Subject: Tender for a classroom robot

We supply equipment to the region's public schools. For next year's technology course we need 200 small 3D-printed tracked robots with a gripper. The contract runs for one year, with no promise of a second. Schools will print their own spares, so every printed part must fit a desktop filament printer with a 200 x 200 x 180 mm work space.

Pupils of 10 to 14 will make it follow a 30 mm black line on white, steer towards a lamp, and drive it from a phone over Bluetooth. It must reach 0.15 m/s, turn on the spot and clear mat seams 5 mm high. The gripper takes light blocks and cups up to 60 mm wide, at least 60 mm tall and up to 30 g. It slides them along the floor and need not lift them.

Ready to run, it has to fit a storage tray 250 x 225 x 140 mm inside and weigh no more than 520 g. Supply is 12 V, from household cells that pupils change without tools; lithium packs are not allowed. Our desk supplies have a 5.5 x 2.1 mm plug, centre positive, which must fit too. One set of cells should last 3 hours of lessons. The controller must keep the Uno format, 68.6 x 53.3 mm with its standard holes and sockets, because our lessons are written for it.

Pupils are rough. It must survive a hand leaning on top with 50 N, and a 50 N upward pull at the tail while someone holds the front.

We aim at 130 euros each without cells. We expect bidders to have, or buy in, machining, sheet metal work, moulding, several kinds of printing, cable making and electronics assembly, with the usual suppliers of motors, seals, fasteners and components.

---

**What the classroom asks of the drive**

Turning on the spot loads the drives more than running straight. At the 520 g limit the robot weighs 5.1 N. If about a quarter rests on the front of the tracks and grips with a friction of 0.8, the front resists with 1.0 N, 67 mm ahead of the drive axle. Two tracks 103.5 mm apart must then each push with 1.0 x 67 / 103.5 = 0.65 N. At the cord's centre, 29.5 mm from the axis, that is 0.02 N m per side.

A standard continuous servo gives 0.35 N m at stall, and I count on a third of that, 0.12 N m, for running. At 55 rpm the track runs at 2π x 29.5 x 55 / 60 = 170 mm/s. A geared motor with encoder and separate driver would hold a straighter course. The 130 euro aim decides for the servo, which brings motor, 250:1 gears, output bearing and driver in one unit.

**Tracks without a track**

Moulded track belts would need tooling or a special purchase for 200 robots. Stock O-rings, 84 x 3 mm nitrile, do the work: two a side, 6 mm apart. Round a drive wheel and an idler with cord centres at 29.5 and 18.5 mm radius, the path is 288 mm. The ring's free length is π x 87 = 273 mm. The stretch of 5.5% provides the tension, so there is no tensioner. The rings stand 0.7 mm proud of the drive wheels and carry the robot.

**Eight cells between two wheels**

Eight 1.5 V cells in series give 12 V. AA cells weigh about 11.5 g more each than AAA. Eight would take the estimated 455 g to 547 g, over the limit, so the cells are AAA.

Laid in one layer at 11.8 mm pitch they need 94 mm, and only 87 mm is free between the wheels. A two-layer holder is 49 mm wide and stands in a box above the servos. The servos lie back to back with 7 mm between them, and this sets the track width. The weight then sits near the drive axle, which helps turning. The tail plate runs on to 38.5 mm behind the axle as a skid, in case the nose rises.

**One chassis on the school's printer**

The chassis is a single PLA print, 172 mm wide and 125 mm long, so it fits the 200 mm bed. A split chassis would fit more easily, but the joint would fall between servo and idler, where the rings pull. The plate is 2 mm thick and 11.5 mm above the floor. Cheeks for the idlers, walls for the servos and the gripper's pedestal all grow from it. It prints plate down, with supports under the rails over the servo windows.

All the other printed parts are PLA from the same kind of machine. The box stands on its open end and needs no support. The jaws lie flat and solid, so gripping bends them along their layers. The wheels stand on their floors, and their ring grooves have 45 degree flanks.

**A gripper with one motor**

Two servos would let each jaw move alone, which nobody has asked for. One micro servo turns the right jaw, and gear teeth on the jaw roots turn the left one. The teeth are module 2 on an eight-tooth circle, so the pivots are 16 mm apart. The tips open from touching to 77 mm over 42 degrees.

- Sliding 30 g at a friction of 0.5 takes 0.15 N.
- At the servo's running torque of 50 N mm each jaw gets half. That is 25 / 56 = 0.45 N at the tip, and two tips at a friction of 0.3 hold 0.27 N.
- If the left jaw alone is blocked at stall, a tooth carries 150 / 8 = 19 N. With a 3.1 mm lever and a root 2.9 mm thick and 3 mm wide, the stress is about 14 MPa.

The servo stands upright, with the jaws over it. They therefore grip 43.5 to 47 mm above the floor, which reaches objects of 60 mm and taller but can tip narrow ones.

**Seeing the line and the lamp**

Two reflective sensors sit 48.4 mm apart and look through the plate from 8 mm above the floor. Their housings leave 38.2 mm between them, so they straddle the 30 mm line with 4.1 mm to spare each side. The photoresistors go out on the wings, 173 mm apart, to tell left from right.

**Power, controller and leads**

The Uno-format board lies on top of the battery box, with its jack to the rear. The cells' own lead ends in the same 5.5 x 2.1 mm plug as the desk supplies, so one jack serves both. A step-down converter gives 5 V at 3 A. All servos at stall draw 1 + 1 + 0.6 = 2.6 A. Bluetooth is built onto the board.

Seven loose leads with three-way plugs run to sensors and servos, and none crosses a moving joint. The sensor ends are keyed; the controller ends rely on colour.

**Assembly and changing cells**

The servos' nuts are pressed in first. Each servo slides in from outside and is screwed at its tabs. Line sensors, idlers and wheels follow, then the rings are looped over the wings and stretched on. Next come the light sensors, the gripper, the battery box and the controller.

The box hooks onto the servo walls at the rear, and two M3 x 35 screws hold its front. A printed bar closes it. About 6 N on the bar's tab frees it, and the holder slides out to the rear. The drive leads loop behind the opening and must be moved aside.

**Rough hands**

A pull of 50 N at the tail levers about the front of the box. It puts 50 x 74.5 / 59.2 = 63 N on two hooks, 31 N each. Each neck is 4 x 6 mm. With a moment of about 200 N mm the stress is near 10 MPa, across the layers. A pull at one corner loads one hook alone, with 20 MPa at a sharp root, so the necks need a fillet and more width.

The same pull bends the chassis. Behind the idler cheeks, 84 mm from the tail edge, the 2 mm plate alone would break. With the front held by its middle, 87 mm of its width would carry 50 x 84 / (87 x 2² / 6) = 72 MPa, and PLA breaks at 50 to 60 MPa. So a rib 19 mm wide runs from the pedestal to the bed under the servos. With the plate it is 9 mm deep. At the pedestal, 109 mm from the tail edge, it carries 50 x 109 / (19 x 9² / 6) = 21 MPa by itself.

The front may also be held by its idlers. Two more ribs, 11 mm wide and 8.5 mm deep with the plate, therefore tie the inner cheeks to the servo walls. Where the cheeks end, 86 mm from the tail edge, they carry 50 x 86 / (2 x 11 x 8.5² / 6) = 16 MPa.

A hand on top bears on the controller's sockets and plugs. Of the board's four pads, two stand on wedges ahead of the box, one over a side wall and one on the 1.7 mm roof, 5.6 mm from the other side wall. Between them the board can sag 0.8 mm before its solder tails meet the roof, which spans 50 mm. If all 50 N then lay along the middle of the roof, over its 59 mm length, it would give (50 x 50 / 4) / (59 x 1.7² / 6) = 22 MPa. After 0.6 mm of sag the roof meets the holder.

**Check against the tender**

- 200 in the year: not shown. No part needs tooling, but the printing and assembly hours must be worked out against our machines.
- Printer space: met; the largest part is 172 x 125 mm, and the tallest, the box on end, 75 mm.
- Line, lamp and phone: provided for; to be tested in class with the software.
- Speed: to be tested. The servo's 55 rpm would give 0.17 m/s, but it is rated for 4.8 to 6 V and gets 5 V. If 55 rpm is its speed at 6 V, 0.17 x 5 / 6 = 0.14 m/s misses the 0.15, and a faster servo is needed.
- Turning on the spot: met by calculation, 0.02 against 0.12 N m.
- 5 mm seams: clearance met, 6.6 mm under the sensor screws. Climbing over seams is to be tested.
- Objects: width met, 77 mm. Height met, since the jaws end at 47 mm. Holding 30 g is to be tested, because narrow objects gripped this high may tilt. At a floor friction of 0.5, those less than 2 x 0.5 x 45 = 45 mm deep do so by calculation; for them the jaw tips must reach lower.
- Tray: met, about 218 x 198 x 120 mm with lead loops.
- Mass: met by estimate, 455 g.
- 12 V, desk plug, no lithium, cells changed without tools: met.
- 3 hours: to be tested. Driving at 0.2 A uses 0.6 Ah.
- Uno format: met for outline, holes and sockets. The power socket has eight ways, because six would leave out the IOREF pin of later boards. A plug-in card can't seat while plugs stand on the ports beneath it. Question to the buyer: do the lessons use cards with the robot's leads plugged in?
- 50 N down: to be tested.
- 50 N up: to be tested. By calculation the chassis ribs carry 21 MPa, where the plate alone would break. The hook necks need their fillet and more width first.
- 130 euros: not costed; parts and labour must be priced before we bid.

These weak spots stay open:

- Without encoders the robot drifts off a straight course.
- The rings pull on outer cheeks that stand on a 2 mm plate with an 18 mm neck, so the wings may creep upward. The creep must be worked out, and the neck ribbed if it is too much.
- Tooth backlash of 0.3 mm leaves the left jaw about 2 degrees of free swing.
- The gripper holds only while powered, and the software must ease its current after closing. That software has yet to be proved.
- A plug can be pushed onto the controller the wrong way round. The ports need keyed shrouds.
- There is no stop button, only the power switch.

design.py (build123d, millimetres) builds the pieces and their assembly, and ends with product, the parts list, where each made piece names the folder of its shop programs. Its other words: bodies: what moves as one, the first standing still; joins: how the copies of a body hold; joints: a tree, each at 0 in the pose drawn; couples: gears, screws, belts and cables; rolls: how it runs on the floor; cables: drawn only; order: each copy with the way it comes from, and how far; show: about six seconds of the product at work; along: threaded on before the wire is fixed; yearly: how many are made in a year; spec: the ratings, loads, sizes and flows of such a product; drives: what moves each axis; tools: tool points with their payload. Part 1 of 2:

FILE: design.py
"""Printbot Beetle: a printed teaching robot on O-ring tracks, with a geared pincer.

The pincer points to -y, +x is the robot's left, and y = 0 is the front edge of the chassis.
"""

from math import acos, asin, atan2, cos, degrees, hypot, pi, radians, sin, sqrt, tan

from build123d import *


# Fasteners and printed fits
M3, M3_CLEAR, M3_PIVOT, M3_PILOT, M3_SINK = 3, 3.4, 3.1, 2.5, 6
M3_HEAD_D, M3_HEAD_H, M3_KEY = 5.5, 3, 2.5
NUT_AF, NUT_H, NUT_POCKET, NUT_GRIP = 5.5, 2.4, 5.8, 5.4  # a nut slips into a pocket and is pressed into a grip
LOCK_NUT_H, LOCK_COLLAR_D, PAST_LOCK = 4, 5.2, 0.6
FIT, LEAD_IN = 0.2, 0.4

# Tracks
CORD, GROOVE_R, RING_PITCH, TRACK_X = 3, 1.6, 6, 51.75
DRIVE_Y, DRIVE_Z = 86.5, 31
IDLER_Y, IDLER_Z = 19.5, 20
WHEEL_PITCH_R, IDLER_PITCH_R = DRIVE_Z - CORD / 2, IDLER_Z - CORD / 2
IDLER_D, IDLER_W = 37.5, 15.5
WHEEL_D, WHEEL_W, WHEEL_X, WHEEL_FLOOR = 60.6, 17, 43.5, 4.5
DRUM_FLOOR_D, DRUM_MOUTH_D = 46.8, 54.6
HORN_D, HORN_T, HORN_HUB_D, HORN_HUB_H = 46, 2, 9, 3.5
COVER_R, COVER_ANGLE = 19, 43
COVER_D, COVER_NECK_D, COVER_BALL_D, COVER_H = 8.2, 7.2, 9.4, 15
WHEEL_SCREW_D, WHEEL_SCREW_L, WHEEL_SCREW_SINK = 2.2, 9.5, 2

# Chassis
PLATE_Z, PLATE_T = 11.5, 2
DECK = PLATE_Z + PLATE_T
SLOT_IN, SLOT_OUT, SLOT_END = 43.5, 60, 41
CHEEK_T, CHEEK_R, CHEEK_TOP = 5, 19.5, 29
AXLE_L, AXLE_HEAD_SINK = 25, 2.5
WING_NOSE_X, WING_X, WING_KNEE_Y, WING_END = 71.5, 86, 39, 59
PEDESTAL_W, PEDESTAL_L, PEDESTAL_TOP = 28.6, 15.8, 29
LUG_X, LUG_Y, LUG_D, LUG_T = 2, 19.5, 8, 4
UNDER_MICRO = 0.25  # room under the claw servo, so that it sits on its tabs
WALL_IN, WALL_SEAT, WALL_OUT, WALL_FRONT, WALL_TOP = 25, 32.5, 38, 43, 43
WALL_CHIN, WALL_UNDERCUT = 26.5, 4
RIB_FRONT = 33  # where the ribs between idler cheeks and servo walls begin
HOOK_X, HOOK_W, HOOK_Y, HOOK_NECK, HOOK_NOSE = 28.5, 4, 98, 6, 3
WALL_BACK, TAB_NUT_SINK, LEAD_ROOM = 109, 3, 5
TAIL = 125  # a skid: it meets the floor when the nose has risen 19 degrees, long before the robot could tip back
POST_FRONT, POST_GAP = 46, 7
TIE_X, TIE_Y, TIE_L = 9.5, 51, 35
TIE_SINK, STANDOFF = 1.5, 1.5

# Drive servo, standard size 42 x 20.5 x 39.5: tab holes 48 x 10, spline 5.9 with 25 teeth
SERVO_L, SERVO_W, SERVO_BELOW, SERVO_SHAFT = 42, 20.5, 29, 10.5
SERVO_TAB_L, SERVO_TAB_W, SERVO_TAB_T, SERVO_HOLES = 54.5, 18, 2.5, (48, 10)
SERVO_BOSS_TOP, SERVO_SPLINE_TOP, SERVO_SPLINE = 10.5, 16, (5.9, 25)
GROMMET_L, GROMMET_W, GROMMET_BELOW = 2, 4.4, 25.5
TAB_HOLE, TAB_SPREAD = 4, 0.25  # the screws stand this far apart from the holes' centres, so that the lead passes between their nuts
SERVO_MID = SERVO_L / 2 - SERVO_SHAFT
SERVO_Y = DRIVE_Y - SERVO_MID
GROMMET_Y = DRIVE_Y + SERVO_SHAFT + GROMMET_L

# Claw servo, micro size 23 x 11.5 x 24: tab holes 27.8 apart, spline 4.8 with 21 teeth
MICRO_L, MICRO_W, MICRO_H, MICRO_TOWER_H, MICRO_TOWER_D = 23, 11.5, 20.5, 24, 11
MICRO_TAB_L, MICRO_TAB_T, MICRO_HOLES = 32, 1.5, 27.8
MICRO_SPLINE, MICRO_LEAD_H = (4.8, 21), 6
CLAW_HORN_D, CLAW_HUB_D, CLAW_HUB_H = 19, 7, 3.5
CAP_Z, CAP_TOP, PIVOT_BOSS_D, PIVOT_BOSS_ROOT = PEDESTAL_TOP + MICRO_TAB_T, 40, 8, 1.5
SMALL_SCREW_D, SMALL_SCREW_L, CLAW_SCREW_L, SMALL_PILOT, SMALL_CLEAR = 1.9, 6, 9, 1.5, 2.2

# Pincer
MODULE, TEETH, PRESSURE_ANGLE, BACKLASH = 2, 8, 25, 0.3
TOOTH_TIP_R, TOOTH_ROOT_R = 9.9, 5.7
JAW_X, JAW_Y, JAW_Z, JAW_T = -6, PEDESTAL_L / 2, 43.5, 3
FOLLOWER_X, FOLLOWER_Z = JAW_X + MODULE * TEETH, JAW_Z + 0.3
JAW_BACK, JAW_FRONT = 8.5, -5.7
JAW_NOTCH, JAW_HEEL, JAW_KNEE, JAW_ELBOW = (-2.2, 6.5), (0, JAW_BACK), (26, JAW_BACK), (52.5, -33.5)
JAW_INNER_KNEE, JAW_INNER_ELBOW = (22, JAW_FRONT), (34, -29)
JAW_TIP, JAW_TIP_R = (18, -53), 3.5
JAW_SCREW_R = 7
JAW_SET, JAW_OPEN, JAW_SHUT = 14, 33, 9.3  # degrees: arms from square, and the travel from there to wide open and until the tips touch
PIVOT_L, PIVOT_PLAY = 12, 0.1

# Battery box, for a holder of eight LR03 cells
BOX_W, BOX_FRONT, BOX_BACK, BOX_TOP, BOX_FLOOR = 64, 56, 121, 72, 1.7
WEDGES, WEDGE_FRONT, WEDGE_FOOT = ((-32, -19.5), (-3.5, 12.5)), 48.5, 54
FOOT_W, FOOT_FRONT, FOOT_T = 30, 46.5, 4
HOLDER_W, HOLDER_L, HOLDER_H, HOLDER_Y = 49, 53, 25, 62.2
CELL_D, CELL_L, CELL_PITCH, CELL_LAYERS, CELL_SHIFT = 10.3, 44.3, 11.8, (6.5, 18.5), 1.5
BAR_Y, BAR_Z, BAR_T, BAR_H, BAR_OUT, BAR_PLAY = 115.5, 54, 3, 10.6, 4.3, 0.25
FINGER_H, BAR_LIP = 4.3, 3
FINGER_L, FINGER_SLIT, BAR_TOE = 32, 1.5, 31
CATCH_X, BARB, BARB_LAND, BARB_LEAN = 28.8, 1.1, 0.6, 0.2
BAR_RAMP, BAR_RAMP_ANGLE = 2, 30
PAD_W, PAD_H, PILOT_L = 6, 2, 9.2

# Controller: Arduino Uno outline, holes and socket rows; x from its right edge, y from its front
PCB_T, PITCH, PIN, PIN_HOLE = 1.6, 2.54, 0.64, 1
UNO_W, UNO_L = 53.34, 68.58
UNO_AT = (PAD_W / 2 - BOX_W / 2 - PITCH, 51, BOX_TOP + PAD_H)
UNO_OUTLINE = [(0, UNO_L), (0, 2.54), (2.54, 2.54), (5.08, 0), (37.85, 0), (40.39, 2.54), (51.82, 2.54), (UNO_W, 4.06), (UNO_W, UNO_L)]
UNO_SCREWED, UNO_RESTING = [(35.56, 2.54), (2.54, 54.61)], [(7.62, 2.54), (50.8, 53.34)]
BOARD_HOLE = 3.2
SOCKETS = {"analog": (2.54, 5.08, 6), "power": (2.54, 22.86, 8), "low": (50.8, 5.08, 8), "high": (50.8, 26.92, 10)}
PORTS = {"analog": ((12.7, 10.16, 7.62), 10.16, 6), "digital": ((43.18, 45.72, 48.26), 5.08, 12)}  # signal, +5 V, ground
BUS_HOLES = [(12.7 + k * PITCH, y) for y in (PITCH, 2 * PITCH) for k in range(4)]  # left open, for I2C modules
JACK_AT, JACK_L, JACK_AXIS = (10, 57.9), 13.7, 6.5
JACK_PINS, JACK_HOLE = [(0, 0), (0, 6), (-4.7, 3)], 1.6
SWITCH_AT, SWITCH, SWITCH_PITCH, SWITCH_HOLE = (22, 64.2), (12.7, 6.6, 6.35), 4.7, 1.85
SWITCH_PINS = [(SWITCH_AT[0] + k * SWITCH_PITCH, SWITCH_AT[1]) for k in (0, -1, 1)]
STRIP_H, PIN_H, SOCKET_H, PLUG_L, TAIL_L = 2.5, 6, 8.5, 14, 2.8
CONTACT_W, CONTACT_TOP, POWER_PLUG_L = 1.7, 9, 32

# Sensor boards: x across, y from the nose to the socket
BRICK_W, BRICK_L, EAR_D, NOSE_EAR_Y, SIDE_EAR_X = 19, 27, 6.4, -2, 10
BRICK_Z = DECK + STANDOFF
LINE_X, LINE_Y, LINE_EAR_Y = 24.2, 2, 17.4
LIGHT_X, LIGHT_EAR_Y, LIGHT_HOLES_Y = 94, 12.5, (38, 55)
OPTIC_Y, OPTIC, OPTIC_TAIL = 5.5, (10.2, 5.8, 5.5), 3.5
# TCRT5000: four leads, two mounting clips and a locating peg
OPTIC_PINS = [(x, OPTIC_Y + y) for x in (2.75, -2.75) for y in (1.27, -1.27)]
OPTIC_CLIPS, CLIP_HOLE = [(0, OPTIC_Y + y) for y in (1.9, -1.9)], 2.5
OPTIC_PEG, PEG_HOLE = (4.65, OPTIC_Y - 2.45), 1
TRIMMER_AT, TRIMMER_PINS = (3.3, 12.7), [(0, -2.54), (2.54, 0), (0, 2.54)]
LDR_Y = 7.5
LDR_PINS = [(x, LDR_Y) for x in (-1.7, 1.7)]
SHROUD_Y, SHROUD_L, SHROUD_AXIS, SHROUD_FLOOR, SHROUD_PIN_Y = 18, 10, 3, 2.5, 1
KEY_W, KEY_H = 3, 1.3
THREE_WAYS = (-PITCH, 0, PITCH)
SHROUD_PINS = [(x, SHROUD_Y + SHROUD_PIN_Y) for x in THREE_WAYS]

BOTTOM = (Align.CENTER, Align.CENTER, Align.MIN)
TOP = (Align.CENTER, Align.CENTER, Align.MAX)
SIDES = (1, -1)


def polar(r, angle):
    return r * cos(radians(angle)), r * sin(radians(angle))


def block(xs, ys, zs):
    """A block between two values on each axis."""
    low, high = zip(*map(sorted, (xs, ys, zs)))
    return Solid.make_box(*(b - a for a, b in zip(low, high)), Plane(low))


def funnel(at, width, height):
    """The lead-in of a rectangular mouth that opens along the z of the plane at."""
    return Solid.make_loft([at * Pos(0, 0, -LEAD_IN) * Wire.make_rect(width, height), at * Wire.make_rect(width + 2 * LEAD_IN, height + 2 * LEAD_IN)])


def hexagon(across_flats, rotation=0):
    with BuildSketch(mode=Mode.PRIVATE) as sketch:
        RegularPolygon(across_flats / 2, 6, major_radius=False, rotation=rotation)
    return sketch.sketch


def nut_grip(at, depth):
    """The hexagon, with its lead-in, that a nut is pressed into; it opens along the z of the plane at."""
    with BuildPart(mode=Mode.PRIVATE) as grip:
        extrude(at * hexagon(NUT_GRIP, 30), -depth)
        loft([at * Pos(0, 0, -LEAD_IN) * hexagon(NUT_GRIP, 30), at * hexagon(NUT_GRIP + 2 * LEAD_IN, 30)])
    return grip.part


def serration(d, teeth):
    """The section of a servo spline."""
    with BuildSketch(mode=Mode.PRIVATE) as sketch:
        Polygon(*[polar(d / 2 - 0.3 * (k % 2), 180 * k / teeth) for k in range(2 * teeth)], align=None)
    return sketch.sketch


def ring_grooves(pitch_r, middle):
    """Sections of two grooves for 3 mm O-ring cord, with 45 degree flanks; x is the radius."""
    centre, reach = pitch_r - CORD / 2 + GROOVE_R, GROOVE_R * sin(radians(45))
    with BuildSketch(mode=Mode.PRIVATE) as sketch:
        for side in SIDES:
            z = middle + side * RING_PITCH / 2
            with BuildLine():
                ThreePointArc((centre - reach, z - reach), (centre - GROOVE_R, z), (centre - reach, z + reach))
                Polyline((centre - reach, z + reach), (centre + 0.65, z + 2 * reach + 0.65), (centre + 2, z + 2 * reach + 0.65),
                         (centre + 2, z - 2 * reach - 0.65), (centre + 0.65, z - 2 * reach - 0.65), (centre - reach, z - reach))
            make_face()
    return sketch.sketch


# ---------------------------------------------------------------- printed pieces

LINE_SCREWS = [(side * LINE_X + SIDE_EAR_X, LINE_Y + LINE_EAR_Y) for side in SIDES]
LIGHT_SCREW_X = LIGHT_X - LIGHT_EAR_Y
AXLE_HEAD_X = SLOT_OUT + CHEEK_T - AXLE_HEAD_SINK
AXLE_NUT_X = AXLE_HEAD_X - AXLE_L + PAST_LOCK + LOCK_NUT_H
TAB_SCREWS = [(SERVO_Y + a * SERVO_HOLES[0] / 2, DRIVE_Z + b * (SERVO_HOLES[1] / 2 + TAB_SPREAD)) for a in SIDES for b in SIDES]


def hook_outline(play=0, travel=0):
    """Side view of a hook on top of a servo wall, or of its pocket in the battery box."""
    front, back, top = HOOK_Y - play - travel, HOOK_Y + HOOK_NECK + play, WALL_TOP + HOOK_NOSE + 1 + play
    with BuildSketch(mode=Mode.PRIVATE) as outline:
        Polygon((front, WALL_TOP), (back, WALL_TOP), (back + HOOK_NOSE, WALL_TOP + HOOK_NOSE), (back + HOOK_NOSE, top), (front, top), align=None)
    return outline.sketch


def lug_outline():
    """Plan of the lug behind the servo cap and of the boss under it, about their screw."""
    with BuildSketch(mode=Mode.PRIVATE) as outline:
        Circle(LUG_D / 2)
        Rectangle(LUG_D, LUG_Y - PEDESTAL_L, align=(Align.CENTER, Align.MAX))
    return outline.sketch


def make_chassis():
    window_y = (SERVO_Y - SERVO_L / 2 - FIT, SERVO_Y + SERVO_L / 2 + FIT)
    window_z = (DRIVE_Z - SERVO_W / 2 - FIT, DRIVE_Z + SERVO_W / 2 + FIT)
    with BuildPart() as chassis:
        # Left half: plate with idler slot and wing
        with BuildSketch(Plane.XY.offset(PLATE_Z)) as plate:
            Polygon((0, 0), (SLOT_IN, 0), (SLOT_IN, SLOT_END), (SLOT_OUT, SLOT_END), (SLOT_OUT, 0), (WING_NOSE_X, 0), (WING_X, WING_KNEE_Y),
                    (WING_X, WING_END), (WALL_OUT, WING_END), (WALL_OUT, TAIL), (0, TAIL), align=None)
            fillet(plate.vertices().filter_by_position(Axis.Y, WING_KNEE_Y - 1, TAIL).filter_by_position(Axis.X, 1, WING_X), 2)
        extrude(amount=PLATE_T)
        # Cheeks and axle holes
        for x in (SLOT_IN - CHEEK_T, SLOT_OUT):
            with BuildSketch(Plane.YZ.offset(x)):
                with Locations((IDLER_Y, IDLER_Z)):
                    Circle(CHEEK_R)
                with Locations((IDLER_Y, DECK)):
                    Rectangle(2 * CHEEK_R, CHEEK_TOP - DECK, align=(Align.CENTER, Align.MIN), mode=Mode.INTERSECT)
                    Rectangle(2 * CHEEK_R, IDLER_Z - DECK, align=(Align.CENTER, Align.MIN))
                with Locations((IDLER_Y, IDLER_Z)):
                    Circle(M3_CLEAR / 2, mode=Mode.SUBTRACT)
            extrude(amount=CHEEK_T)
        chamfer(chassis.edges().group_by(Axis.Z)[-1].filter_by(Axis.Y), LEAD_IN)
        with Locations(Plane.YZ.offset(AXLE_HEAD_X) * Pos(IDLER_Y, IDLER_Z)):
            Cylinder(M3_SINK / 2, AXLE_HEAD_SINK, align=BOTTOM, mode=Mode.SUBTRACT)
        extrude(Plane.YZ.offset(AXLE_NUT_X) * Pos(IDLER_Y, IDLER_Z) * hexagon(NUT_POCKET, 30), -LOCK_NUT_H, mode=Mode.SUBTRACT)
        # Servo wall, undercut for the line sensor's plug: hook for the box, window, recess for the tabs, way for grommet and lead, screw holes
        with BuildSketch(Plane.YZ.offset(WALL_IN)):
            Polygon((WALL_FRONT + WALL_UNDERCUT, DECK), (WALL_BACK, DECK), (WALL_BACK, WALL_TOP), (WALL_FRONT, WALL_TOP), (WALL_FRONT, WALL_CHIN),
                    (WALL_FRONT + WALL_UNDERCUT, WALL_CHIN - WALL_UNDERCUT), align=None)
        extrude(amount=WALL_OUT - WALL_IN)
        extrude(Plane.YZ.offset(HOOK_X) * hook_outline(), HOOK_W / 2, both=True)
        add(block((WALL_IN, WALL_OUT), window_y, window_z), mode=Mode.SUBTRACT)
        add(block((WALL_SEAT, WALL_OUT), [SERVO_Y + s * (SERVO_TAB_L / 2 + 2 * FIT) for s in SIDES], window_z), mode=Mode.SUBTRACT)
        grommet_z = [DRIVE_Z + s * (GROMMET_W / 2 + FIT) for s in SIDES]
        add(block((WALL_IN, WALL_OUT), (SERVO_Y, GROMMET_Y + LEAD_ROOM), grommet_z), mode=Mode.SUBTRACT)
        add(funnel(Plane.YZ.offset(WALL_OUT) * Pos(SERVO_Y, DRIVE_Z), SERVO_TAB_L + 4 * FIT, SERVO_W + 2 * FIT), mode=Mode.SUBTRACT)
        with BuildSketch(Plane.YZ.offset(WALL_IN)):
            with Locations(TAB_SCREWS):
                Circle(M3_CLEAR / 2)
        extrude(amount=WALL_SEAT - WALL_IN, mode=Mode.SUBTRACT)
        # Grips for the servo's nuts in the inner face; they open into the window and the lead's way, where their walls would be skins
        sunk, lip = (WALL_IN, WALL_IN + TAB_NUT_SINK), NUT_GRIP / 3
        for y, z in TAB_SCREWS:
            add(nut_grip(Plane((WALL_IN, y, z), (0, 1, 0), (-1, 0, 0)), TAB_NUT_SINK), mode=Mode.SUBTRACT)
            add(block(sunk, (y, SERVO_Y), (z - lip, z + lip)), mode=Mode.SUBTRACT)
            if y > SERVO_Y:
                add(block(sunk, (y + lip, SERVO_Y), (z, DRIVE_Z)), mode=Mode.SUBTRACT)
        # Post for the battery box, and the bed under the servos
        add(block((POST_GAP / 2, PEDESTAL_W / 2), (POST_FRONT, window_y[0]), (DECK, WALL_TOP)))
        add(block((0, POST_GAP / 2), (POST_FRONT, window_y[0]), (DECK, window_z[0])))
        add(block((0, TIE_X), window_y, (DECK, window_z[0])))
        # Ribs against a pull at the tail: from the pedestal to the bed, and from the inner idler cheek to the servo wall
        add(block((0, TIE_X), (PEDESTAL_L, POST_FRONT), (DECK, window_z[0])))
        add(block((WALL_SEAT, SLOT_IN), (RIB_FRONT, window_y[0]), (DECK, IDLER_Z)))
        with Locations(Plane((TIE_X, TIE_Y, PLATE_Z), z_dir=(0, 0, -1))):
            CounterBoreHole(M3_CLEAR / 2, M3_SINK / 2, TIE_SINK)
        # Seats of the light sensor and of the line sensor, with the window for its optic
        light_holes = [(LIGHT_SCREW_X, y) for y in LIGHT_HOLES_Y]
        with BuildSketch(Plane.XY.offset(DECK)):
            with Locations(light_holes):
                Circle(EAR_D / 2)
            with Locations((LIGHT_X - BRICK_L + 3, sum(LIGHT_HOLES_Y) / 2)):
                Rectangle(3, 12)
            with Locations((LINE_X, LINE_Y + BRICK_L - 3)):
                Rectangle(12, 3)
        extrude(amount=STANDOFF)
        with Locations([(*at, BRICK_Z) for at in light_holes]):
            Hole(M3_CLEAR / 2)
        with Locations((LINE_X, LINE_Y + OPTIC_Y, PLATE_Z)):
            Box(OPTIC[0] + 1, OPTIC[1] + 1, PLATE_T, align=BOTTOM, mode=Mode.SUBTRACT)
        mirror(about=Plane.YZ)
        # Both line sensors have their ear on the left
        with Locations([(*at, DECK) for at in LINE_SCREWS]):
            Cylinder(EAR_D / 2 - FIT, STANDOFF, align=BOTTOM)
        with Locations([(*at, PLATE_Z) for at in LINE_SCREWS]):
            Cylinder(M3_CLEAR / 2, BRICK_Z - PLATE_Z, align=BOTTOM, mode=Mode.SUBTRACT)
        # Pedestal: its pocket takes the micro servo's torque, and a screw in the boss behind it holds the cap down
        with Locations((0, JAW_Y, DECK)):
            Box(PEDESTAL_W, PEDESTAL_L, PEDESTAL_TOP - DECK, align=BOTTOM)
        with Locations((0, JAW_Y, DECK - UNDER_MICRO)):
            Box(MICRO_L + 2 * FIT, MICRO_W + 2 * FIT, PEDESTAL_TOP, align=BOTTOM, mode=Mode.SUBTRACT)
        extrude(Pos(LUG_X, LUG_Y, DECK) * lug_outline(), CAP_Z - DECK)
        with Locations((LUG_X, LUG_Y, CAP_Z)):
            CounterSinkHole(M3_PILOT / 2, M3_CLEAR / 2, PILOT_L, counter_sink_angle=90)
        add(funnel(Plane((0, JAW_Y, PEDESTAL_TOP)), MICRO_L + 2 * FIT, MICRO_W + 2 * FIT), mode=Mode.SUBTRACT)
        with Locations((0, JAW_Y, PEDESTAL_TOP)):
            Box(PEDESTAL_W, 4.6, 2, align=TOP, mode=Mode.SUBTRACT)
        add(block((-PEDESTAL_W / 2, -MICRO_L / 2), (JAW_Y - 2.6, JAW_Y + 2.6), (DECK + MICRO_LEAD_H - 2.5, PEDESTAL_TOP)), mode=Mode.SUBTRACT)
    return chassis.part


UNO_HOLES = [(UNO_AT[0] + x, UNO_AT[1] + y) for x, y in UNO_SCREWED + UNO_RESTING]
HOLDER_Z = WALL_TOP + BOX_FLOOR
TIE_NUT_Z = WALL_TOP + FOOT_T - NUT_H
BAR_RAMP_L = BAR_RAMP / tan(radians(BAR_RAMP_ANGLE))


def make_battery_box():
    room_w, room_h = HOLDER_W + 4 * FIT, HOLDER_H + 3 * FIT
    slot_y, slot_h = (BAR_Y - FIT, BAR_Y + BAR_T + FIT), BAR_H + 2 * FIT
    with BuildPart() as box:
        add(block((-BOX_W / 2, BOX_W / 2), (BOX_FRONT, BOX_BACK), (WALL_TOP, BOX_TOP)))
        # Wedges under the front of the controller
        for x0, x1 in WEDGES:
            with BuildSketch(Plane.YZ.offset(x0)):
                Polygon((BOX_FRONT, WEDGE_FOOT), (BOX_FRONT, BOX_TOP), (WEDGE_FRONT, BOX_TOP), (WEDGE_FRONT, BOX_TOP - 1), align=None)
            extrude(amount=x1 - x0)
        # Foot with two pressed-in nuts
        add(block((-FOOT_W / 2, FOOT_W / 2), (FOOT_FRONT, BOX_FRONT), (WALL_TOP, WALL_TOP + FOOT_T)))
        for side in SIDES:
            add(nut_grip(Plane((side * TIE_X, TIE_Y, WALL_TOP + FOOT_T)), NUT_H), mode=Mode.SUBTRACT)
            with Locations((side * TIE_X, TIE_Y, WALL_TOP)):
                Cylinder(M3_CLEAR / 2, FOOT_T, align=BOTTOM, mode=Mode.SUBTRACT)
        # Pockets that drop over the hooks and slide forward under their noses
        for side in SIDES:
            extrude(Plane.YZ.offset(side * HOOK_X) * hook_outline(2 * FIT, HOOK_NOSE), HOOK_W / 2 + 1.5 * FIT, both=True, mode=Mode.SUBTRACT)
        # Room for the holder, open to the rear, and the slot for the bar
        add(block((-room_w / 2, room_w / 2), (HOLDER_Y - FIT, BOX_BACK), (HOLDER_Z, HOLDER_Z + room_h)), mode=Mode.SUBTRACT)
        add(funnel(Plane((0, BOX_BACK, HOLDER_Z + room_h / 2), (1, 0, 0), (0, 1, 0)), room_w, room_h), mode=Mode.SUBTRACT)
        add(block((-BOX_W / 2, BOX_W / 2), slot_y, (BAR_Z, BAR_Z + slot_h)), mode=Mode.SUBTRACT)
        # The left slot is higher at its mouth; the step inside the wall is the catch for the bar's barb
        add(block((CATCH_X, BOX_W / 2), slot_y, (BAR_Z, BAR_Z + BAR_H + BARB + FIT)), mode=Mode.SUBTRACT)
        # Ramps in the slot: the left one lifts the bar's leg on its way in, the right one presses the barb down on its way out
        for side, length, rise in ((1, BAR_RAMP, -BAR_RAMP), (-1, BAR_RAMP_L, BAR_RAMP)):
            with BuildSketch(Plane.YZ.offset(side * (room_w / 2 + length))):
                with Locations((slot_y[1], BAR_Z + slot_h / 2)):
                    Rectangle(BAR_T + 2 * FIT, slot_h, align=(Align.MAX, Align.CENTER))
            with BuildSketch(Plane.YZ.offset(side * room_w / 2)):  # flared forward at 45 degrees too, to print without support
                with Locations((slot_y[1], BAR_Z + (slot_h + rise) / 2)):
                    Rectangle(BAR_T + 2 * FIT + length, slot_h + BAR_RAMP, align=(Align.MAX, Align.CENTER))
            loft(mode=Mode.SUBTRACT)
        # Ramped pads on the Uno hole pattern
        for x, y in UNO_HOLES:
            with BuildSketch(Plane.YZ.offset(x)):
                Polygon((y - 2.5, BOX_TOP), (y + 4.5, BOX_TOP), (y + 2.5, UNO_AT[2]), (y - 2.5, UNO_AT[2]), align=None)
            extrude(amount=PAD_W / 2, both=True)
        with Locations([(*at, UNO_AT[2]) for at in UNO_HOLES[:2]]):
            CounterSinkHole(M3_PILOT / 2, M3_CLEAR / 2, PILOT_L, counter_sink_angle=90)
    return box.part


def make_battery_bar():
    """Shuts the holder in. Its spring finger ends in a square tab; 6 N down on the tab frees the barb, which catches 0.7 inside the left wall."""
    wall, end, under = BOX_W / 2 + BAR_PLAY, BOX_W / 2 + BAR_OUT, BAR_H - FINGER_H
    crest = BARB_LEAN + BARB_LAND
    with BuildPart() as bar:
        with BuildSketch():
            # Head with its lip against the right wall, leg and finger
            Polygon((-end, -BAR_LIP), (-wall, -BAR_LIP), (-wall, 0), (BAR_TOE - BAR_RAMP, 0), (BAR_TOE, BAR_RAMP), (BAR_TOE, under),
                    (end, under), (end, BAR_H), (-end, BAR_H), align=None)
            with Locations((CATCH_X + BAR_PLAY, BAR_H)):
                Polygon((0, 0), (crest + BARB / tan(radians(BAR_RAMP_ANGLE)), 0), (crest, BARB), (BARB_LEAN, BARB), align=None)  # barb
            with Locations((end - FINGER_L, under)):
                SlotOverall(FINGER_L, FINGER_SLIT, align=(Align.MIN, Align.MAX), mode=Mode.SUBTRACT)
        extrude(amount=BAR_T)
        chamfer(bar.edges().group_by(Axis.X)[-1].filter_by(Axis.Y), LEAD_IN)
    return bar.part


PIVOT_HEAD_Z = FOLLOWER_Z + JAW_T + PIVOT_PLAY
PIVOT_HOLE_L = FOLLOWER_Z - (DECK + MICRO_H + FIT)


def make_servo_cap():
    with BuildPart() as cap:
        with Locations((0, 0, CAP_Z)):
            Box(MICRO_TAB_L, PEDESTAL_L, CAP_TOP - CAP_Z, align=BOTTOM)
            fillet(cap.edges().filter_by(Axis.Z), 0.6)
            Box(MICRO_L + 2 * FIT, MICRO_W + 2 * FIT, DECK + MICRO_H + FIT - CAP_Z, align=BOTTOM, mode=Mode.SUBTRACT)
            with GridLocations(MICRO_HOLES, 0, 2, 1):
                Cylinder(SMALL_PILOT / 2, SMALL_SCREW_L - MICRO_TAB_T + 0.55, align=BOTTOM, mode=Mode.SUBTRACT)
        # Lug for the screw into the pedestal
        extrude(Pos(LUG_X, LUG_Y - JAW_Y, CAP_Z) * lug_outline(), LUG_T)
        with Locations((LUG_X, LUG_Y - JAW_Y, CAP_Z + LUG_T)):
            Hole(M3_CLEAR / 2)
        add(funnel(Plane((0, 0, CAP_Z), (1, 0, 0), (0, 0, -1)), MICRO_L + 2 * FIT, MICRO_W + 2 * FIT), mode=Mode.SUBTRACT)
        # Opening for the gear tower
        with BuildSketch(Plane.XY.offset(CAP_Z)):
            with Locations((JAW_X, 0)):
                Circle(MICRO_TOWER_D / 2 + FIT)
            SlotCenterToCenter(1, 5.5 + 2 * FIT)
        extrude(amount=CAP_TOP - CAP_Z, mode=Mode.SUBTRACT)
        # Pivot boss of the follower, with a hood behind it over the nut's slot
        with Locations((FOLLOWER_X, 0, CAP_TOP)):
            Cylinder(PIVOT_BOSS_D / 2, FOLLOWER_Z - CAP_TOP, align=BOTTOM)
            Cone(PIVOT_BOSS_D / 2 + PIVOT_BOSS_ROOT, PIVOT_BOSS_D / 2, PIVOT_BOSS_ROOT, align=BOTTOM)
            Box(PIVOT_BOSS_D + 2 * (PIVOT_BOSS_ROOT - FIT), PEDESTAL_L / 2, PIVOT_BOSS_ROOT, align=(Align.CENTER, Align.MIN, Align.MIN))
        # The lock nut is pressed in from the back, between floor and roof, until it seats on the pivot's axis
        with BuildSketch(Plane((FOLLOWER_X, 0, CAP_TOP))):
            add(hexagon(NUT_GRIP, 30))
            Rectangle(NUT_GRIP, PEDESTAL_L / 2, align=(Align.CENTER, Align.MIN))
            Polygon((NUT_GRIP / 2, NUT_AF / 2), (NUT_GRIP / 2 + LEAD_IN, PEDESTAL_L / 2), (-NUT_GRIP / 2 - LEAD_IN, PEDESTAL_L / 2), (-NUT_GRIP / 2, NUT_AF / 2), align=None)
        extrude(amount=-LOCK_NUT_H - FIT, mode=Mode.SUBTRACT)
        with Locations((FOLLOWER_X, 0, CAP_TOP)):  # two steps, by which the roof bridges round the hole
            Box(NUT_GRIP, M3, FIT, align=BOTTOM, mode=Mode.SUBTRACT)
            Box(M3, M3, 2 * FIT, align=BOTTOM, mode=Mode.SUBTRACT)
        # Drilled to the screw's size above and below the nut, so that the pivot doesn't rock
        with Locations((FOLLOWER_X, 0, FOLLOWER_Z)):
            CounterSinkHole(M3 / 2, M3 / 2 + 0.3, PIVOT_HOLE_L, counter_sink_angle=90)
    return cap.part


def jaw_outline(tooth_angles):
    """A jaw about its pivot, arm along +x, with involute teeth at the given angles."""
    pitch_r = MODULE * TEETH / 2
    base_r = pitch_r * cos(radians(PRESSURE_ANGLE))
    involute = lambda r: degrees(tan(acos(base_r / r)) - acos(base_r / r))
    half = lambda r: degrees((pi * MODULE / 2 - BACKLASH / 2) / (2 * pitch_r)) + involute(pitch_r) - involute(r)
    radii = [base_r + (TOOTH_TIP_R - base_r) * k / 4 for k in range(5)]
    gap = radians(180 / TEETH - half(base_r))
    neck_r = TOOTH_ROOT_R * cos(gap) / (1 - sin(gap))  # where the fully rounded root meets the flank

    def on_tip(start, side):
        """Where the line from start meets the round tip."""
        dx, dy = start[0] - JAW_TIP[0], start[1] - JAW_TIP[1]
        x, y = polar(JAW_TIP_R, degrees(atan2(dy, dx) + side * acos(JAW_TIP_R / hypot(dx, dy))))
        return JAW_TIP[0] + x, JAW_TIP[1] + y

    with BuildSketch(mode=Mode.PRIVATE) as jaw:
        with BuildLine():
            outer, inner = on_tip(JAW_ELBOW, -1), on_tip(JAW_INNER_ELBOW, 1)
            Polyline(inner, JAW_INNER_ELBOW, JAW_INNER_KNEE, (0, JAW_FRONT + 0.2), JAW_NOTCH, JAW_HEEL, JAW_KNEE, JAW_ELBOW, outer)
            TangentArc(outer, inner, tangent=Vector(outer) - Vector(JAW_ELBOW))
        make_face()
        for corner, radius in ((JAW_KNEE, 4), (JAW_ELBOW, 5), (JAW_HEEL, 1.5), (JAW_INNER_KNEE, 0.6), (JAW_INNER_ELBOW, 0.6)):
            fillet(jaw.vertices().sort_by_distance((*corner, 0))[0], radius)
        Circle(TOOTH_ROOT_R)
        for angle in tooth_angles:
            with BuildLine():
                flanks = [Spline([polar(r, angle + s * half(r)) for r in radii]) for s in SIDES]
                for s, flank in zip(SIDES, flanks):
                    neck = Line(flank @ 0, polar(neck_r, angle + s * half(base_r)))
                    root = TangentArc(neck @ 1, polar(TOOTH_ROOT_R, angle + s * 180 / TEETH), tangent=neck % 1)
                    Line(root @ 1, (0, 0))
                ThreePointArc(flanks[0] @ 1, polar(TOOTH_TIP_R + 0.15, angle), flanks[1] @ 1)
            make_face()
    return jaw.sketch


def make_follower_jaw():
    """Its bore is drilled 0.1 over the pivot screw, whose lock nut keeps the end play."""
    with BuildPart() as jaw:
        extrude(jaw_outline([180 + 360 / TEETH * k for k in (-1, 0, 1, 2)]), JAW_T, dir=(0, 0, 1))
        with Locations((0, 0, JAW_T)):
            CounterSinkHole(M3_PIVOT / 2, M3_PIVOT / 2 + 0.3, counter_sink_angle=90)
    return jaw.part


def make_driven_jaw():
    """The centre screw holds it on the servo's output; the outer screw drives it, as a pin through the 2 mm horn."""
    with BuildPart() as jaw:
        extrude(jaw_outline([180 + 360 / TEETH * k for k in (-1.5, -0.5, 0.5, 1.5, 2.5)]).mirror(Plane.YZ), JAW_T, dir=(0, 0, 1))
        with Locations((0, 0), (-JAW_SCREW_R, 0)):
            Hole(SMALL_CLEAR / 2)
    return jaw.part


def make_rear_wheel():
    rim, floor, mouth, pilot = WHEEL_D / 2, DRUM_FLOOR_D / 2, DRUM_MOUTH_D / 2, HORN_HUB_D / 2 + FIT
    with BuildPart() as wheel:
        with BuildSketch(Plane.XZ) as section:
            Polygon((pilot, 0), (rim, 0), (rim, WHEEL_W), (mouth, WHEEL_W), (floor, WHEEL_FLOOR), (pilot, WHEEL_FLOOR), align=None)
            chamfer([v for v in section.vertices() if abs(v.X - floor) > 1], LEAD_IN)
            add(ring_grooves(WHEEL_PITCH_R, TRACK_X - WHEEL_X), mode=Mode.SUBTRACT)
        revolve(axis=Axis.Z)
        with Locations([Plane((side * COVER_R, 0, 0), z_dir=(0, 0, -1)) for side in SIDES]):
            CounterBoreHole(WHEEL_SCREW_D / 2 + FIT, 2.4, WHEEL_SCREW_SINK)
    return wheel.part


def make_idler():
    with BuildPart() as idler:
        with BuildSketch(Plane.XZ) as section:
            with Locations((M3_CLEAR / 2, 0)):
                Rectangle((IDLER_D - M3_CLEAR) / 2, IDLER_W, align=(Align.MIN, Align.MIN))
            chamfer(section.vertices(), LEAD_IN)
            add(ring_grooves(IDLER_PITCH_R, IDLER_W / 2), mode=Mode.SUBTRACT)
        revolve(axis=Axis.Z)
    return idler.part


def make_screw_cover():
    """Ball-ended peg that is the nut of a wheel screw."""
    ball, neck = COVER_BALL_D / 2, COVER_NECK_D / 2
    neck_z = COVER_H - sqrt(ball**2 - neck**2)
    with BuildPart() as cover:
        with BuildSketch(Plane.XZ):
            with BuildLine():
                Polyline((0, COVER_H + ball), (0, 0), (COVER_D / 2 - LEAD_IN, 0), (COVER_D / 2, LEAD_IN), (COVER_D / 2, COVER_H / 3), (neck, neck_z))
                ThreePointArc((neck, neck_z), (ball, COVER_H), (0, COVER_H + ball))
            make_face()
        revolve(axis=Axis.Z)
        Cylinder(0.8 * WHEEL_SCREW_D / 2, 7, align=BOTTOM, mode=Mode.SUBTRACT)
    return cover.part


# ---------------------------------------------------------------- circuit boards

def row(x, y, count):
    return [(x, y + k * PITCH) for k in range(count)]


def make_controller_board():
    pins = [at for socket in SOCKETS.values() for at in row(*socket)]
    pins += [at for xs, y, count in PORTS.values() for x in xs for at in row(x, y, count)] + BUS_HOLES
    with BuildPart() as board:
        with BuildSketch():
            Polygon(*UNO_OUTLINE, align=None)
            with Locations(UNO_SCREWED + UNO_RESTING):
                Circle(BOARD_HOLE / 2, mode=Mode.SUBTRACT)
            with Locations(pins):
                Circle(PIN_HOLE / 2, mode=Mode.SUBTRACT)
            with Locations([(JACK_AT[0] + x, JACK_AT[1] + y) for x, y in JACK_PINS]):
                Circle(JACK_HOLE / 2, mode=Mode.SUBTRACT)
            with Locations(SWITCH_PINS):
                Circle(SWITCH_HOLE / 2, mode=Mode.SUBTRACT)
        extrude(amount=PCB_T)
    return board.part


def brick_outline(ear_y):
    """A sensor board with an ear at its nose, an ear on one side and a notch on the other."""
    with BuildSketch(mode=Mode.PRIVATE) as outline:
        RectangleRounded(BRICK_W, BRICK_L, 0.8, align=(Align.CENTER, Align.MIN))
        with Locations((0, NOSE_EAR_Y), (SIDE_EAR_X, ear_y)):
            Circle(EAR_D / 2)
        fillet([v for v in outline.vertices() if min(hypot(v.X, v.Y - NOSE_EAR_Y), hypot(v.X - SIDE_EAR_X, v.Y - ear_y)) < EAR_D / 2 + 0.01
                and (abs(v.Y) < 0.01 or abs(v.X - BRICK_W / 2) < 0.01)], 1)
        with Locations((-SIDE_EAR_X, ear_y)):
            Circle(EAR_D / 2 - 0.4, mode=Mode.SUBTRACT)
    return outline.sketch


def brick(ear_y, pins):
    with BuildPart() as board:
        with BuildSketch():
            add(brick_outline(ear_y))
            with Locations((0, NOSE_EAR_Y), (SIDE_EAR_X, ear_y)):
                Circle(BOARD_HOLE / 2, mode=Mode.SUBTRACT)
            with Locations(pins + SHROUD_PINS):
                Circle(PIN_HOLE / 2, mode=Mode.SUBTRACT)
        extrude(amount=PCB_T)
    return board.part


def make_line_sensor_board():
    with BuildPart() as board:
        add(brick(LINE_EAR_Y, OPTIC_PINS + [(TRIMMER_AT[0] + x, TRIMMER_AT[1] + y) for x, y in TRIMMER_PINS]))
        with Locations(OPTIC_CLIPS):
            Hole(CLIP_HOLE / 2)
        with Locations(OPTIC_PEG):
            Hole(PEG_HOLE / 2)
    return board.part


def make_light_sensor_board():
    return brick(LIGHT_EAR_Y, LDR_PINS)


# ---------------------------------------------------------------- bought units

def make_drive_servo():
    """The case, about the output axis; z = 0 under the tabs."""
    with BuildPart() as case:
        with Locations((SERVO_MID, 0, -SERVO_BELOW)):
            Box(SERVO_L, SERVO_W, SERVO_BELOW + 7.5, align=BOTTOM)
        fillet(case.edges().filter_by(Axis.Z), 1.2)
        for z in (-SERVO_BELOW + 3, -5):  # seams of bottom plate, body and gear cap
            with BuildSketch(Plane.XY.offset(z)):
                with Locations((SERVO_MID, 0)):
                    Rectangle(SERVO_L + 1, SERVO_W + 1)
                    RectangleRounded(SERVO_L - 0.4, SERVO_W - 0.4, 1, mode=Mode.SUBTRACT)
            extrude(amount=0.3, mode=Mode.SUBTRACT)
        with BuildSketch():
            with Locations((SERVO_MID, 0)):
                RectangleRounded(SERVO_TAB_L, SERVO_TAB_W, 1.5)
                with GridLocations(*SERVO_HOLES, 2, 2):
                    Circle(TAB_HOLE / 2, mode=Mode.SUBTRACT)
                with GridLocations(SERVO_TAB_L, SERVO_HOLES[1], 2, 2):
                    Rectangle(SERVO_TAB_L - SERVO_HOLES[0], 2, mode=Mode.SUBTRACT)
        extrude(amount=SERVO_TAB_T)
        with BuildSketch(Plane.XZ):  # ribs on the tabs
            with Locations((SERVO_MID, SERVO_TAB_T)):
                Polygon((-SERVO_TAB_L / 2, 0), (SERVO_TAB_L / 2, 0), (SERVO_L / 2, 2), (-SERVO_L / 2, 2), align=None)
        extrude(amount=0.75, both=True)
        with Locations((SERVO_MID, 0, -SERVO_BELOW)):  # four sunk case screws
            with GridLocations(SERVO_L - 5, SERVO_W - 5, 2, 2):
                Cylinder(1.9, 1.5, align=BOTTOM, mode=Mode.SUBTRACT)
                Cylinder(1.6, 1.5, align=BOTTOM)
                Box(2, 0.5, 0.8, align=BOTTOM, mode=Mode.SUBTRACT)
                Box(0.5, 2, 0.8, align=BOTTOM, mode=Mode.SUBTRACT)
        with BuildSketch(Plane.XY.offset(7.5)):
            with Locations((8, 0)):
                SlotOverall(34, 17)
        extrude(amount=2)
        Cylinder(6.5, SERVO_BOSS_TOP, align=BOTTOM)
        with Locations((0, 0, SERVO_BOSS_TOP)):
            Cylinder(3.55, 9, align=TOP, mode=Mode.SUBTRACT)
        with Locations((0, 0, 4)):
            Cylinder(5.1, 3.1, mode=Mode.SUBTRACT)
        with Locations((-SERVO_SHAFT, 0, -GROMMET_BELOW)):
            Box(2 * GROMMET_L, GROMMET_W, 3)
    return case.part


def make_drive_servo_output():
    with BuildPart() as output:
        with Locations((0, 0, SERVO_BOSS_TOP + 1)):
            Cylinder(3.5, 9.9, align=TOP)
        with Locations((0, 0, 4)):
            Cylinder(5, 3)
        extrude(Pos(0, 0, SERVO_BOSS_TOP + 1) * serration(*SERVO_SPLINE), SERVO_SPLINE_TOP - SERVO_BOSS_TOP - 1)
        with Locations((0, 0, SERVO_SPLINE_TOP)):
            Cylinder(M3 / 2, 8, align=TOP, mode=Mode.SUBTRACT)
    return output.part


HORN_X = WHEEL_X + WHEEL_FLOOR


def make_drive_horn():
    """z = 0 on the face that bears on the wheel."""
    with BuildPart() as horn:
        Cylinder(HORN_D / 2, HORN_T, align=BOTTOM)
        Cylinder(HORN_HUB_D / 2, HORN_HUB_H, align=TOP)
        with BuildSketch(Plane.XY.offset(HORN_T)):
            for r in (13, 10, 7):
                Circle(r)
                Circle(r - 1, mode=Mode.SUBTRACT)
        extrude(amount=0.3)
        spline_top = WALL_SEAT + SERVO_SPLINE_TOP - HORN_X
        extrude(Pos(0, 0, spline_top) * serration(SERVO_SPLINE[0] + 0.04, SERVO_SPLINE[1]), -spline_top - HORN_HUB_H, mode=Mode.SUBTRACT)
        Hole(M3_CLEAR / 2 - 0.1)
        with PolarLocations(COVER_R, 2):
            Hole(WHEEL_SCREW_D / 2 + 0.1)
        with PolarLocations(COVER_R + 1, 6, 30):
            Hole(0.75)
    return horn.part


def make_claw_servo():
    """The case, centred, standing on z = 0."""
    with BuildPart() as case:
        Box(MICRO_L, MICRO_W, MICRO_H, align=BOTTOM)
        fillet(case.edges().filter_by(Axis.Z), 0.6)
        for z in (3, PEDESTAL_TOP - DECK - 1.5):  # seams of bottom plate, body and gear cap
            with BuildSketch(Plane.XY.offset(z)):
                Rectangle(MICRO_L + 1, MICRO_W + 1)
                RectangleRounded(MICRO_L - 0.3, MICRO_W - 0.3, 0.5, mode=Mode.SUBTRACT)
            extrude(amount=0.2, mode=Mode.SUBTRACT)
        with BuildSketch(Plane.XY.offset(PEDESTAL_TOP - DECK)):
            RectangleRounded(MICRO_TAB_L, MICRO_W, 1)
            with GridLocations(MICRO_HOLES, 0, 2, 1):
                Circle(SMALL_CLEAR / 2, mode=Mode.SUBTRACT)
        extrude(amount=MICRO_TAB_T)
        with BuildSketch(Plane.XY.offset(MICRO_H)):
            with Locations((JAW_X, 0)):
                Circle(MICRO_TOWER_D / 2 - 0.05)
            SlotCenterToCenter(1, 5.5)
        extrude(amount=MICRO_TOWER_H - MICRO_H)
        with Locations((JAW_X, 0, MICRO_TOWER_H)):
            Cylinder(2.55, 7, align=TOP, mode=Mode.SUBTRACT)
        with Locations((JAW_X, 0, MICRO_H - 1)):
            Cylinder(4.1, 2.1, mode=Mode.SUBTRACT)
    return case.part


CLAW_SPLINE_TOP = JAW_Z - HORN_T - DECK


def make_claw_servo_output():
    with BuildPart() as output:
        with Locations((0, 0, MICRO_TOWER_H + 0.2)):
            Cylinder(2.5, 7.1, align=TOP)
        with Locations((0, 0, MICRO_H - 1)):
            Cylinder(4, 2)
        extrude(Pos(0, 0, MICRO_TOWER_H + 0.2) * serration(*MICRO_SPLINE), CLAW_SPLINE_TOP - MICRO_TOWER_H - 0.2)
        with Locations((0, 0, CLAW_SPLINE_TOP)):
            Cylinder(SMALL_PILOT / 2, 6, align=TOP, mode=Mode.SUBTRACT)
    return output.part


def make_claw_horn():
    """z = 0 under the disc."""
    with BuildPart() as horn:
        Cylinder(CLAW_HORN_D / 2, HORN_T, align=BOTTOM)
        fillet(horn.edges().filter_by(GeomType.CIRCLE), 0.3)
        Cylinder(CLAW_HUB_D / 2, CLAW_HUB_H, align=TOP)
        extrude(serration(MICRO_SPLINE[0] + 0.04, MICRO_SPLINE[1]), -CLAW_HUB_H, mode=Mode.SUBTRACT)
        Hole(SMALL_CLEAR / 2)
        with Locations((-JAW_SCREW_R, 0)):
            Hole(SMALL_PILOT / 2)
    return horn.part


def make_o_ring():
    """An 84 x 3 ring as stretched over wheel and idler, in the plane x = 0."""
    span, climb = DRIVE_Y - IDLER_Y, DRIVE_Z - IDLER_Z
    line, spread = degrees(atan2(climb, span)), 90 + degrees(asin((WHEEL_PITCH_R - IDLER_PITCH_R) / hypot(span, climb)))
    wheel = lambda a: Vector(0, DRIVE_Y, DRIVE_Z) + Vector(0, *polar(WHEEL_PITCH_R, line + a))
    idler = lambda a: Vector(0, IDLER_Y, IDLER_Z) + Vector(0, *polar(IDLER_PITCH_R, line + a))
    with BuildPart() as ring:
        with BuildLine() as path:
            Line(idler(-spread), wheel(-spread))
            ThreePointArc(wheel(-spread), wheel(0), wheel(spread))
            Line(wheel(spread), idler(spread))
            ThreePointArc(idler(spread), idler(180), idler(-spread))
        with BuildSketch(path.wire() ^ 0):
            Circle(CORD / 2)
        sweep(path=path.wire())
    return ring.part


CELL_PLACES = [((k - 1.5) * CELL_PITCH, z, 1 if (k + layer) % 2 else -1) for layer, z in enumerate(CELL_LAYERS) for k in range(4)]


def make_battery_holder():
    trough = HOLDER_L - 4
    with BuildPart() as holder:
        Box(HOLDER_W, HOLDER_L, HOLDER_H, align=BOTTOM)
        fillet(holder.edges().filter_by(Axis.Y), 1)
        with BuildSketch(Plane.XZ):
            with Locations([(x, z + (4 if z > HOLDER_H / 2 else -4)) for x, z, _ in CELL_PLACES]):
                SlotCenterToCenter(8, CELL_D + 2 * FIT, rotation=90)
        extrude(amount=trough / 2, both=True, mode=Mode.SUBTRACT)
        for x, z, way in CELL_PLACES:
            with Locations(Plane((x, -way * trough / 2, z), z_dir=(0, way, 0))):
                Cone(3.5, 2, (trough - CELL_L) / 2 + CELL_SHIFT + 0.03, align=BOTTOM)
            with Locations(Plane((x, way * trough / 2, z), z_dir=(0, -way, 0))):
                Cylinder(2.2, (trough - CELL_L) / 2 - CELL_SHIFT, align=BOTTOM)
    return holder.part


def make_cell():
    with BuildPart() as cell:
        Cylinder(CELL_D / 2, CELL_L - 1.2, align=BOTTOM)
        fillet(cell.edges().filter_by(GeomType.CIRCLE), 0.5)
        Cylinder(1.85, CELL_L, align=BOTTOM)
    return cell.part


def make_header_row(count):
    """The coloured carrier of one row of pins."""
    with BuildPart() as carrier:
        with BuildSketch():
            with Locations((0, (count - 1) * PITCH / 2)):
                Rectangle(PITCH, count * PITCH)
            with Locations(row(0, 0, count)):
                Rectangle(PIN, PIN, mode=Mode.SUBTRACT)
        extrude(amount=STRIP_H)
    return carrier.part


def make_header_pins(count):
    with BuildPart() as pins:
        with Locations([(x, y, -TAIL_L) for way in THREE_WAYS for x, y in row(way, 0, count)]):
            Box(PIN, PIN, TAIL_L + STRIP_H + PIN_H, align=BOTTOM)
    return pins.part


def make_socket_strip(count):
    with BuildPart() as strip:
        with Locations((0, (count - 1) * PITCH / 2)):
            Box(PITCH - 0.04, count * PITCH, SOCKET_H, align=BOTTOM)
        with Locations(row(0, 0, count)):
            Box(PIN, 0.4, TAIL_L, align=TOP)
            with Locations((0, 0, SOCKET_H)):
                Box(1, 1, PIN_H, align=TOP, mode=Mode.SUBTRACT)
    return strip.part

def make_plug():
    """Three-way crimp housing at 2.54 pitch; the wires leave at the top."""
    with BuildPart() as plug:
        Box(3 * PITCH - 0.1, PITCH - 0.1, PLUG_L, align=BOTTOM)
        with GridLocations(PITCH, 0, 3, 1):
            Box(1, 1, 1, align=BOTTOM, mode=Mode.SUBTRACT)
            with Locations((0, PITCH / 2, 4.5)):
                Box(1.5, 1, 3.5, mode=Mode.SUBTRACT)
            with Locations((0, 0, 1)):
                Box(CONTACT_W, CONTACT_W, PLUG_L, align=BOTTOM, mode=Mode.SUBTRACT)
    return plug.part


def make_sensor_plug():
    """The same housing with a key along its back, so that it enters a sensor's shroud one way only."""
    back = -(PITCH - 0.1) / 2
    with BuildPart() as plug:
        add(make_plug())
        with BuildSketch(Plane.YZ):
            Polygon((back, 0), (back, PLUG_L - 2), (back - KEY_H, PLUG_L - 3), (back - KEY_H, 1), align=None)
        extrude(amount=KEY_W / 2, both=True)
    return plug.part


def make_plug_contact():
    """A box contact that grips a 0.64 square pin."""
    with BuildPart() as contact:
        with Locations((0, 0, 1)):
            Box(CONTACT_W, CONTACT_W, CONTACT_TOP - 1, align=BOTTOM)
            Box(PIN - 0.02, PIN - 0.02, PIN_H - 0.5, align=BOTTOM, mode=Mode.SUBTRACT)
    return contact.part


def make_socket_pin():
    """A right-angle pin, from the board into the shroud."""
    across, heel = (-PIN / 2, PIN / 2), SHROUD_PIN_Y - PIN / 2
    with BuildPart() as pin:
        add(block(across, (heel, heel + PIN), (-TAIL_L, SHROUD_AXIS)))
        add(block(across, (heel, SHROUD_FLOOR + PIN_H), (SHROUD_AXIS - PIN / 2, SHROUD_AXIS + PIN / 2)))
    return pin.part


def make_sensor_socket():
    """The shroud of a right-angle header, open toward +y, with a keyway under its hood."""
    with BuildPart() as socket:
        Box(10, SHROUD_L, 2 * SHROUD_AXIS, align=(Align.CENTER, Align.MIN, Align.MIN))
        with Locations((0, SHROUD_L - 3, 2 * SHROUD_AXIS)):
            with GridLocations(5, 0, 2, 1):
                Box(1.2, 6, 1, align=BOTTOM)
        add(block((-2.5, 2.5), (SHROUD_L - 3, SHROUD_L), (2 * SHROUD_AXIS, 2 * SHROUD_AXIS + 1)))
        add(block([s * (KEY_W + FIT) / 2 for s in SIDES], (SHROUD_FLOOR, SHROUD_L), (SHROUD_AXIS, 2 * SHROUD_AXIS)), mode=Mode.SUBTRACT)
        add(funnel(Plane((0, SHROUD_L, SHROUD_AXIS), (1, 0, 0), (0, 1, 0)), 3 * PITCH + FIT, PITCH + FIT), mode=Mode.SUBTRACT)
        with Locations(Plane.XZ.offset(-SHROUD_FLOOR) * Pos(0, SHROUD_AXIS)):
            Box(3 * PITCH + FIT, PITCH + FIT, SHROUD_L, align=TOP, mode=Mode.SUBTRACT)
            with GridLocations(PITCH, 0, 3, 1):
                Box(PIN, PIN, SHROUD_FLOOR, align=BOTTOM, mode=Mode.SUBTRACT)
        add(block((-1.5 * PITCH, 1.5 * PITCH), (0, 1.5), (0, SHROUD_AXIS + 1.5)), mode=Mode.SUBTRACT)
    return socket.part


def make_power_jack():
    """Barrel jack 5.5 x 2.1, open toward +y."""
    with BuildPart() as jack:
        with BuildSketch(Plane.XZ.offset(0.7)):
            with Locations((0, JACK_AXIS)):
                Circle(4)
                Rectangle(8, JACK_AXIS, align=(Align.CENTER, Align.MAX))
        extrude(amount=-JACK_L)
        add(block((-4.5, 4.5), (JACK_L - 3.5, JACK_L), (0, 11)))
        add(block((-5.1, -4), (2, 4), (0, 4)))
        with Locations(Plane.XZ.offset(-JACK_L) * Pos(0, JACK_AXIS)):
            Cylinder(3, 10, align=BOTTOM, mode=Mode.SUBTRACT)
            with Locations((0, 0, 2)):
                Cylinder(1.05, 8, align=BOTTOM)
        with Locations(Plane.XZ.offset(0.7) * Pos(0, JACK_AXIS)):  # the centre pin's rivet, sunk in the back
            Cylinder(2.6, 0.8, align=TOP, mode=Mode.SUBTRACT)
            Cylinder(1.5, 0.8, align=TOP)
        with Locations(JACK_PINS):
            Box(1, 1, TAIL_L, align=TOP)
    return jack.part


def make_power_switch():
    """Slide switch, with its knob at "on" and its pins clipped; case and slider are one body"""
    with BuildPart() as switch:
        Box(*SWITCH, align=BOTTOM)
        with Locations((0, 0, SWITCH[2])):
            Box(6.2, 4, 0.4, align=TOP, mode=Mode.SUBTRACT)
        with Locations((-1.1, 0, SWITCH[2] - 0.4)):
            Box(3.8, 3.8, 5.5, align=BOTTOM)
        with GridLocations(SWITCH_PITCH, 0, 3, 1):
            Box(1.27, 0.76, TAIL_L, align=TOP)
    return switch.part


def make_power_plug():
    """Barrel plug 5.5 x 2.1; z = 0 at its shoulder."""
    with BuildPart() as plug:
        with BuildSketch(Plane.XZ):
            Polygon((0, -0.5), (1.03, -0.5), (1.03, -9.5), (2.75, -9.5), (2.75, 0), (4.5, 0), (5.2, 2), (5.2, 14), (3.6, 18), (2.2, POWER_PLUG_L), (0, POWER_PLUG_L), align=None)
            with Locations([(3.9 - 0.25 * k, 20 + 2.5 * k) for k in range(5)]):
                Rectangle(2.4, 1, mode=Mode.SUBTRACT)
        revolve(axis=Axis.Z)
        with Locations((0, 0, 9)):
            with PolarLocations(5.2, 12):
                Box(0.8, 0.9, 8, mode=Mode.SUBTRACT)
    return plug.part


def make_trimmer():
    with BuildPart() as trimmer:
        Box(6.8, 7, 4.8, align=BOTTOM)
        with Locations((0, 0, 4.8)):
            Cylinder(1.6, 0.4, align=BOTTOM)
            Box(2.4, 0.6, 1.6, mode=Mode.SUBTRACT)
            Box(0.6, 2.4, 1.6, mode=Mode.SUBTRACT)
        with Locations(TRIMMER_PINS):
            Cylinder(0.3, TAIL_L, align=TOP)
    return trimmer.part


def make_optic():
    """Reflective sensor TCRT5000, hanging under z = 0."""
    with BuildPart() as optic:
        Box(*OPTIC, align=TOP)
        chamfer(optic.edges().filter_by(Axis.Z).group_by(Axis.X)[0], 1.65)
        with Locations((0, 0, -OPTIC[2])):
            Box(0.8, OPTIC[1] - 1, 1.5, align=TOP)
            with GridLocations(4.4, 0, 2, 1):
                Sphere(1.5)
        with Locations([(x, y - OPTIC_Y) for x, y in OPTIC_PINS]):
            Box(0.5, 0.5, OPTIC_TAIL, align=BOTTOM)
        with Locations([(x, y - OPTIC_Y) for x, y in OPTIC_CLIPS]):
            Box(1.5, 1.4, OPTIC_TAIL, align=BOTTOM)
        with Locations((OPTIC_PEG[0], OPTIC_PEG[1] - OPTIC_Y)):
            Cylinder(PEG_HOLE / 2 - 0.1, 1, align=BOTTOM)
    return optic.part


def make_photoresistor():
    with BuildPart() as ldr:
        with BuildSketch(Plane.XY.offset(2)):
            Circle(2.55)
            Rectangle(6, 4.3, mode=Mode.INTERSECT)
        extrude(amount=2)
        with Locations([(x, 0, 2) for x, _ in LDR_PINS]):
            Cylinder(0.3, 2 + TAIL_L, align=TOP)
            Cylinder(0.6, 2, align=TOP)
    return ldr.part


def make_cap_screw(length):
    """ISO 4762 M3."""
    with BuildPart() as screw:
        Cylinder(M3_HEAD_D / 2, M3_HEAD_H, align=BOTTOM)
        Cylinder(M3 / 2, length, align=TOP)
        chamfer([screw.edges().sort_by(Axis.Z)[k] for k in (0, -1)], 0.3)
        extrude(Pos(0, 0, M3_HEAD_H) * hexagon(M3_KEY), -1.65, mode=Mode.SUBTRACT)
    return screw.part


def make_pan_screw(d, length, head_d, head_h, point=0.8):
    """Cross-recessed pan head; point: length of the tip's cone in diameters."""
    with BuildPart() as screw:
        with BuildSketch(Plane.XZ) as section:
            Polygon((0, -length), (d / 2 - point * d / 2, -length), (d / 2, point * d - length), (d / 2, 0), (head_d / 2, 0), (head_d / 2, head_h), (0, head_h), align=None)
            fillet(section.vertices().sort_by_distance((head_d / 2, head_h, 0))[0], 0.45 * head_h)
        revolve(axis=Axis.Z)
        with Locations((0, 0, head_h)):
            Box(d, 0.25 * d, 0.6 * head_h, align=TOP, mode=Mode.SUBTRACT)
            Box(0.25 * d, d, 0.6 * head_h, align=TOP, mode=Mode.SUBTRACT)
    return screw.part


def make_horn_screw():
    """M3 x 8 with a washer head."""
    with BuildPart() as screw:
        add(make_pan_screw(M3, 8, 5.4, 2, 0.1))
        Cylinder(3.6, 0.6, align=BOTTOM)
    return screw.part


def make_nut(lock=False):
    """ISO 4032 M3, or ISO 10511 M3 with its nylon collar."""
    with BuildPart() as nut:
        extrude(hexagon(NUT_AF), NUT_H)
        if lock:
            with Locations((0, 0, NUT_H)):
                Cone(LOCK_COLLAR_D / 2, 2.2, LOCK_NUT_H - NUT_H, align=BOTTOM)
        Hole(M3 / 2)
    return nut.part


# ---------------------------------------------------------------- places

def outward(side, x, y, z, turn=0):
    """At x on the left (1) or right (-1), with z pointing outward and x forward, turned about z."""
    return Plane((side * x, y, z), x_dir=(0, -1, 0), z_dir=(side, 0, 0)).location * Rot(0, 0, turn)


FLIP = Rot(180, 0, 0)
UNO_TOP = Pos(UNO_AT) * Pos(0, 0, PCB_T)
LINE_SENSORS = [Pos(side * LINE_X, LINE_Y, BRICK_Z) for side in SIDES]
LIGHT_SENSORS = [Pos(side * LIGHT_X, y - side * SIDE_EAR_X, BRICK_Z) * Rot(0, 0, side * 90) for side, y in zip(SIDES, LIGHT_HOLES_Y[::-1])]
SENSOR_SCREWS = [at * Pos(SIDE_EAR_X, y, PCB_T) for boards, y in ((LINE_SENSORS, LINE_EAR_Y), (LIGHT_SENSORS, LIGHT_EAR_Y)) for at in boards]
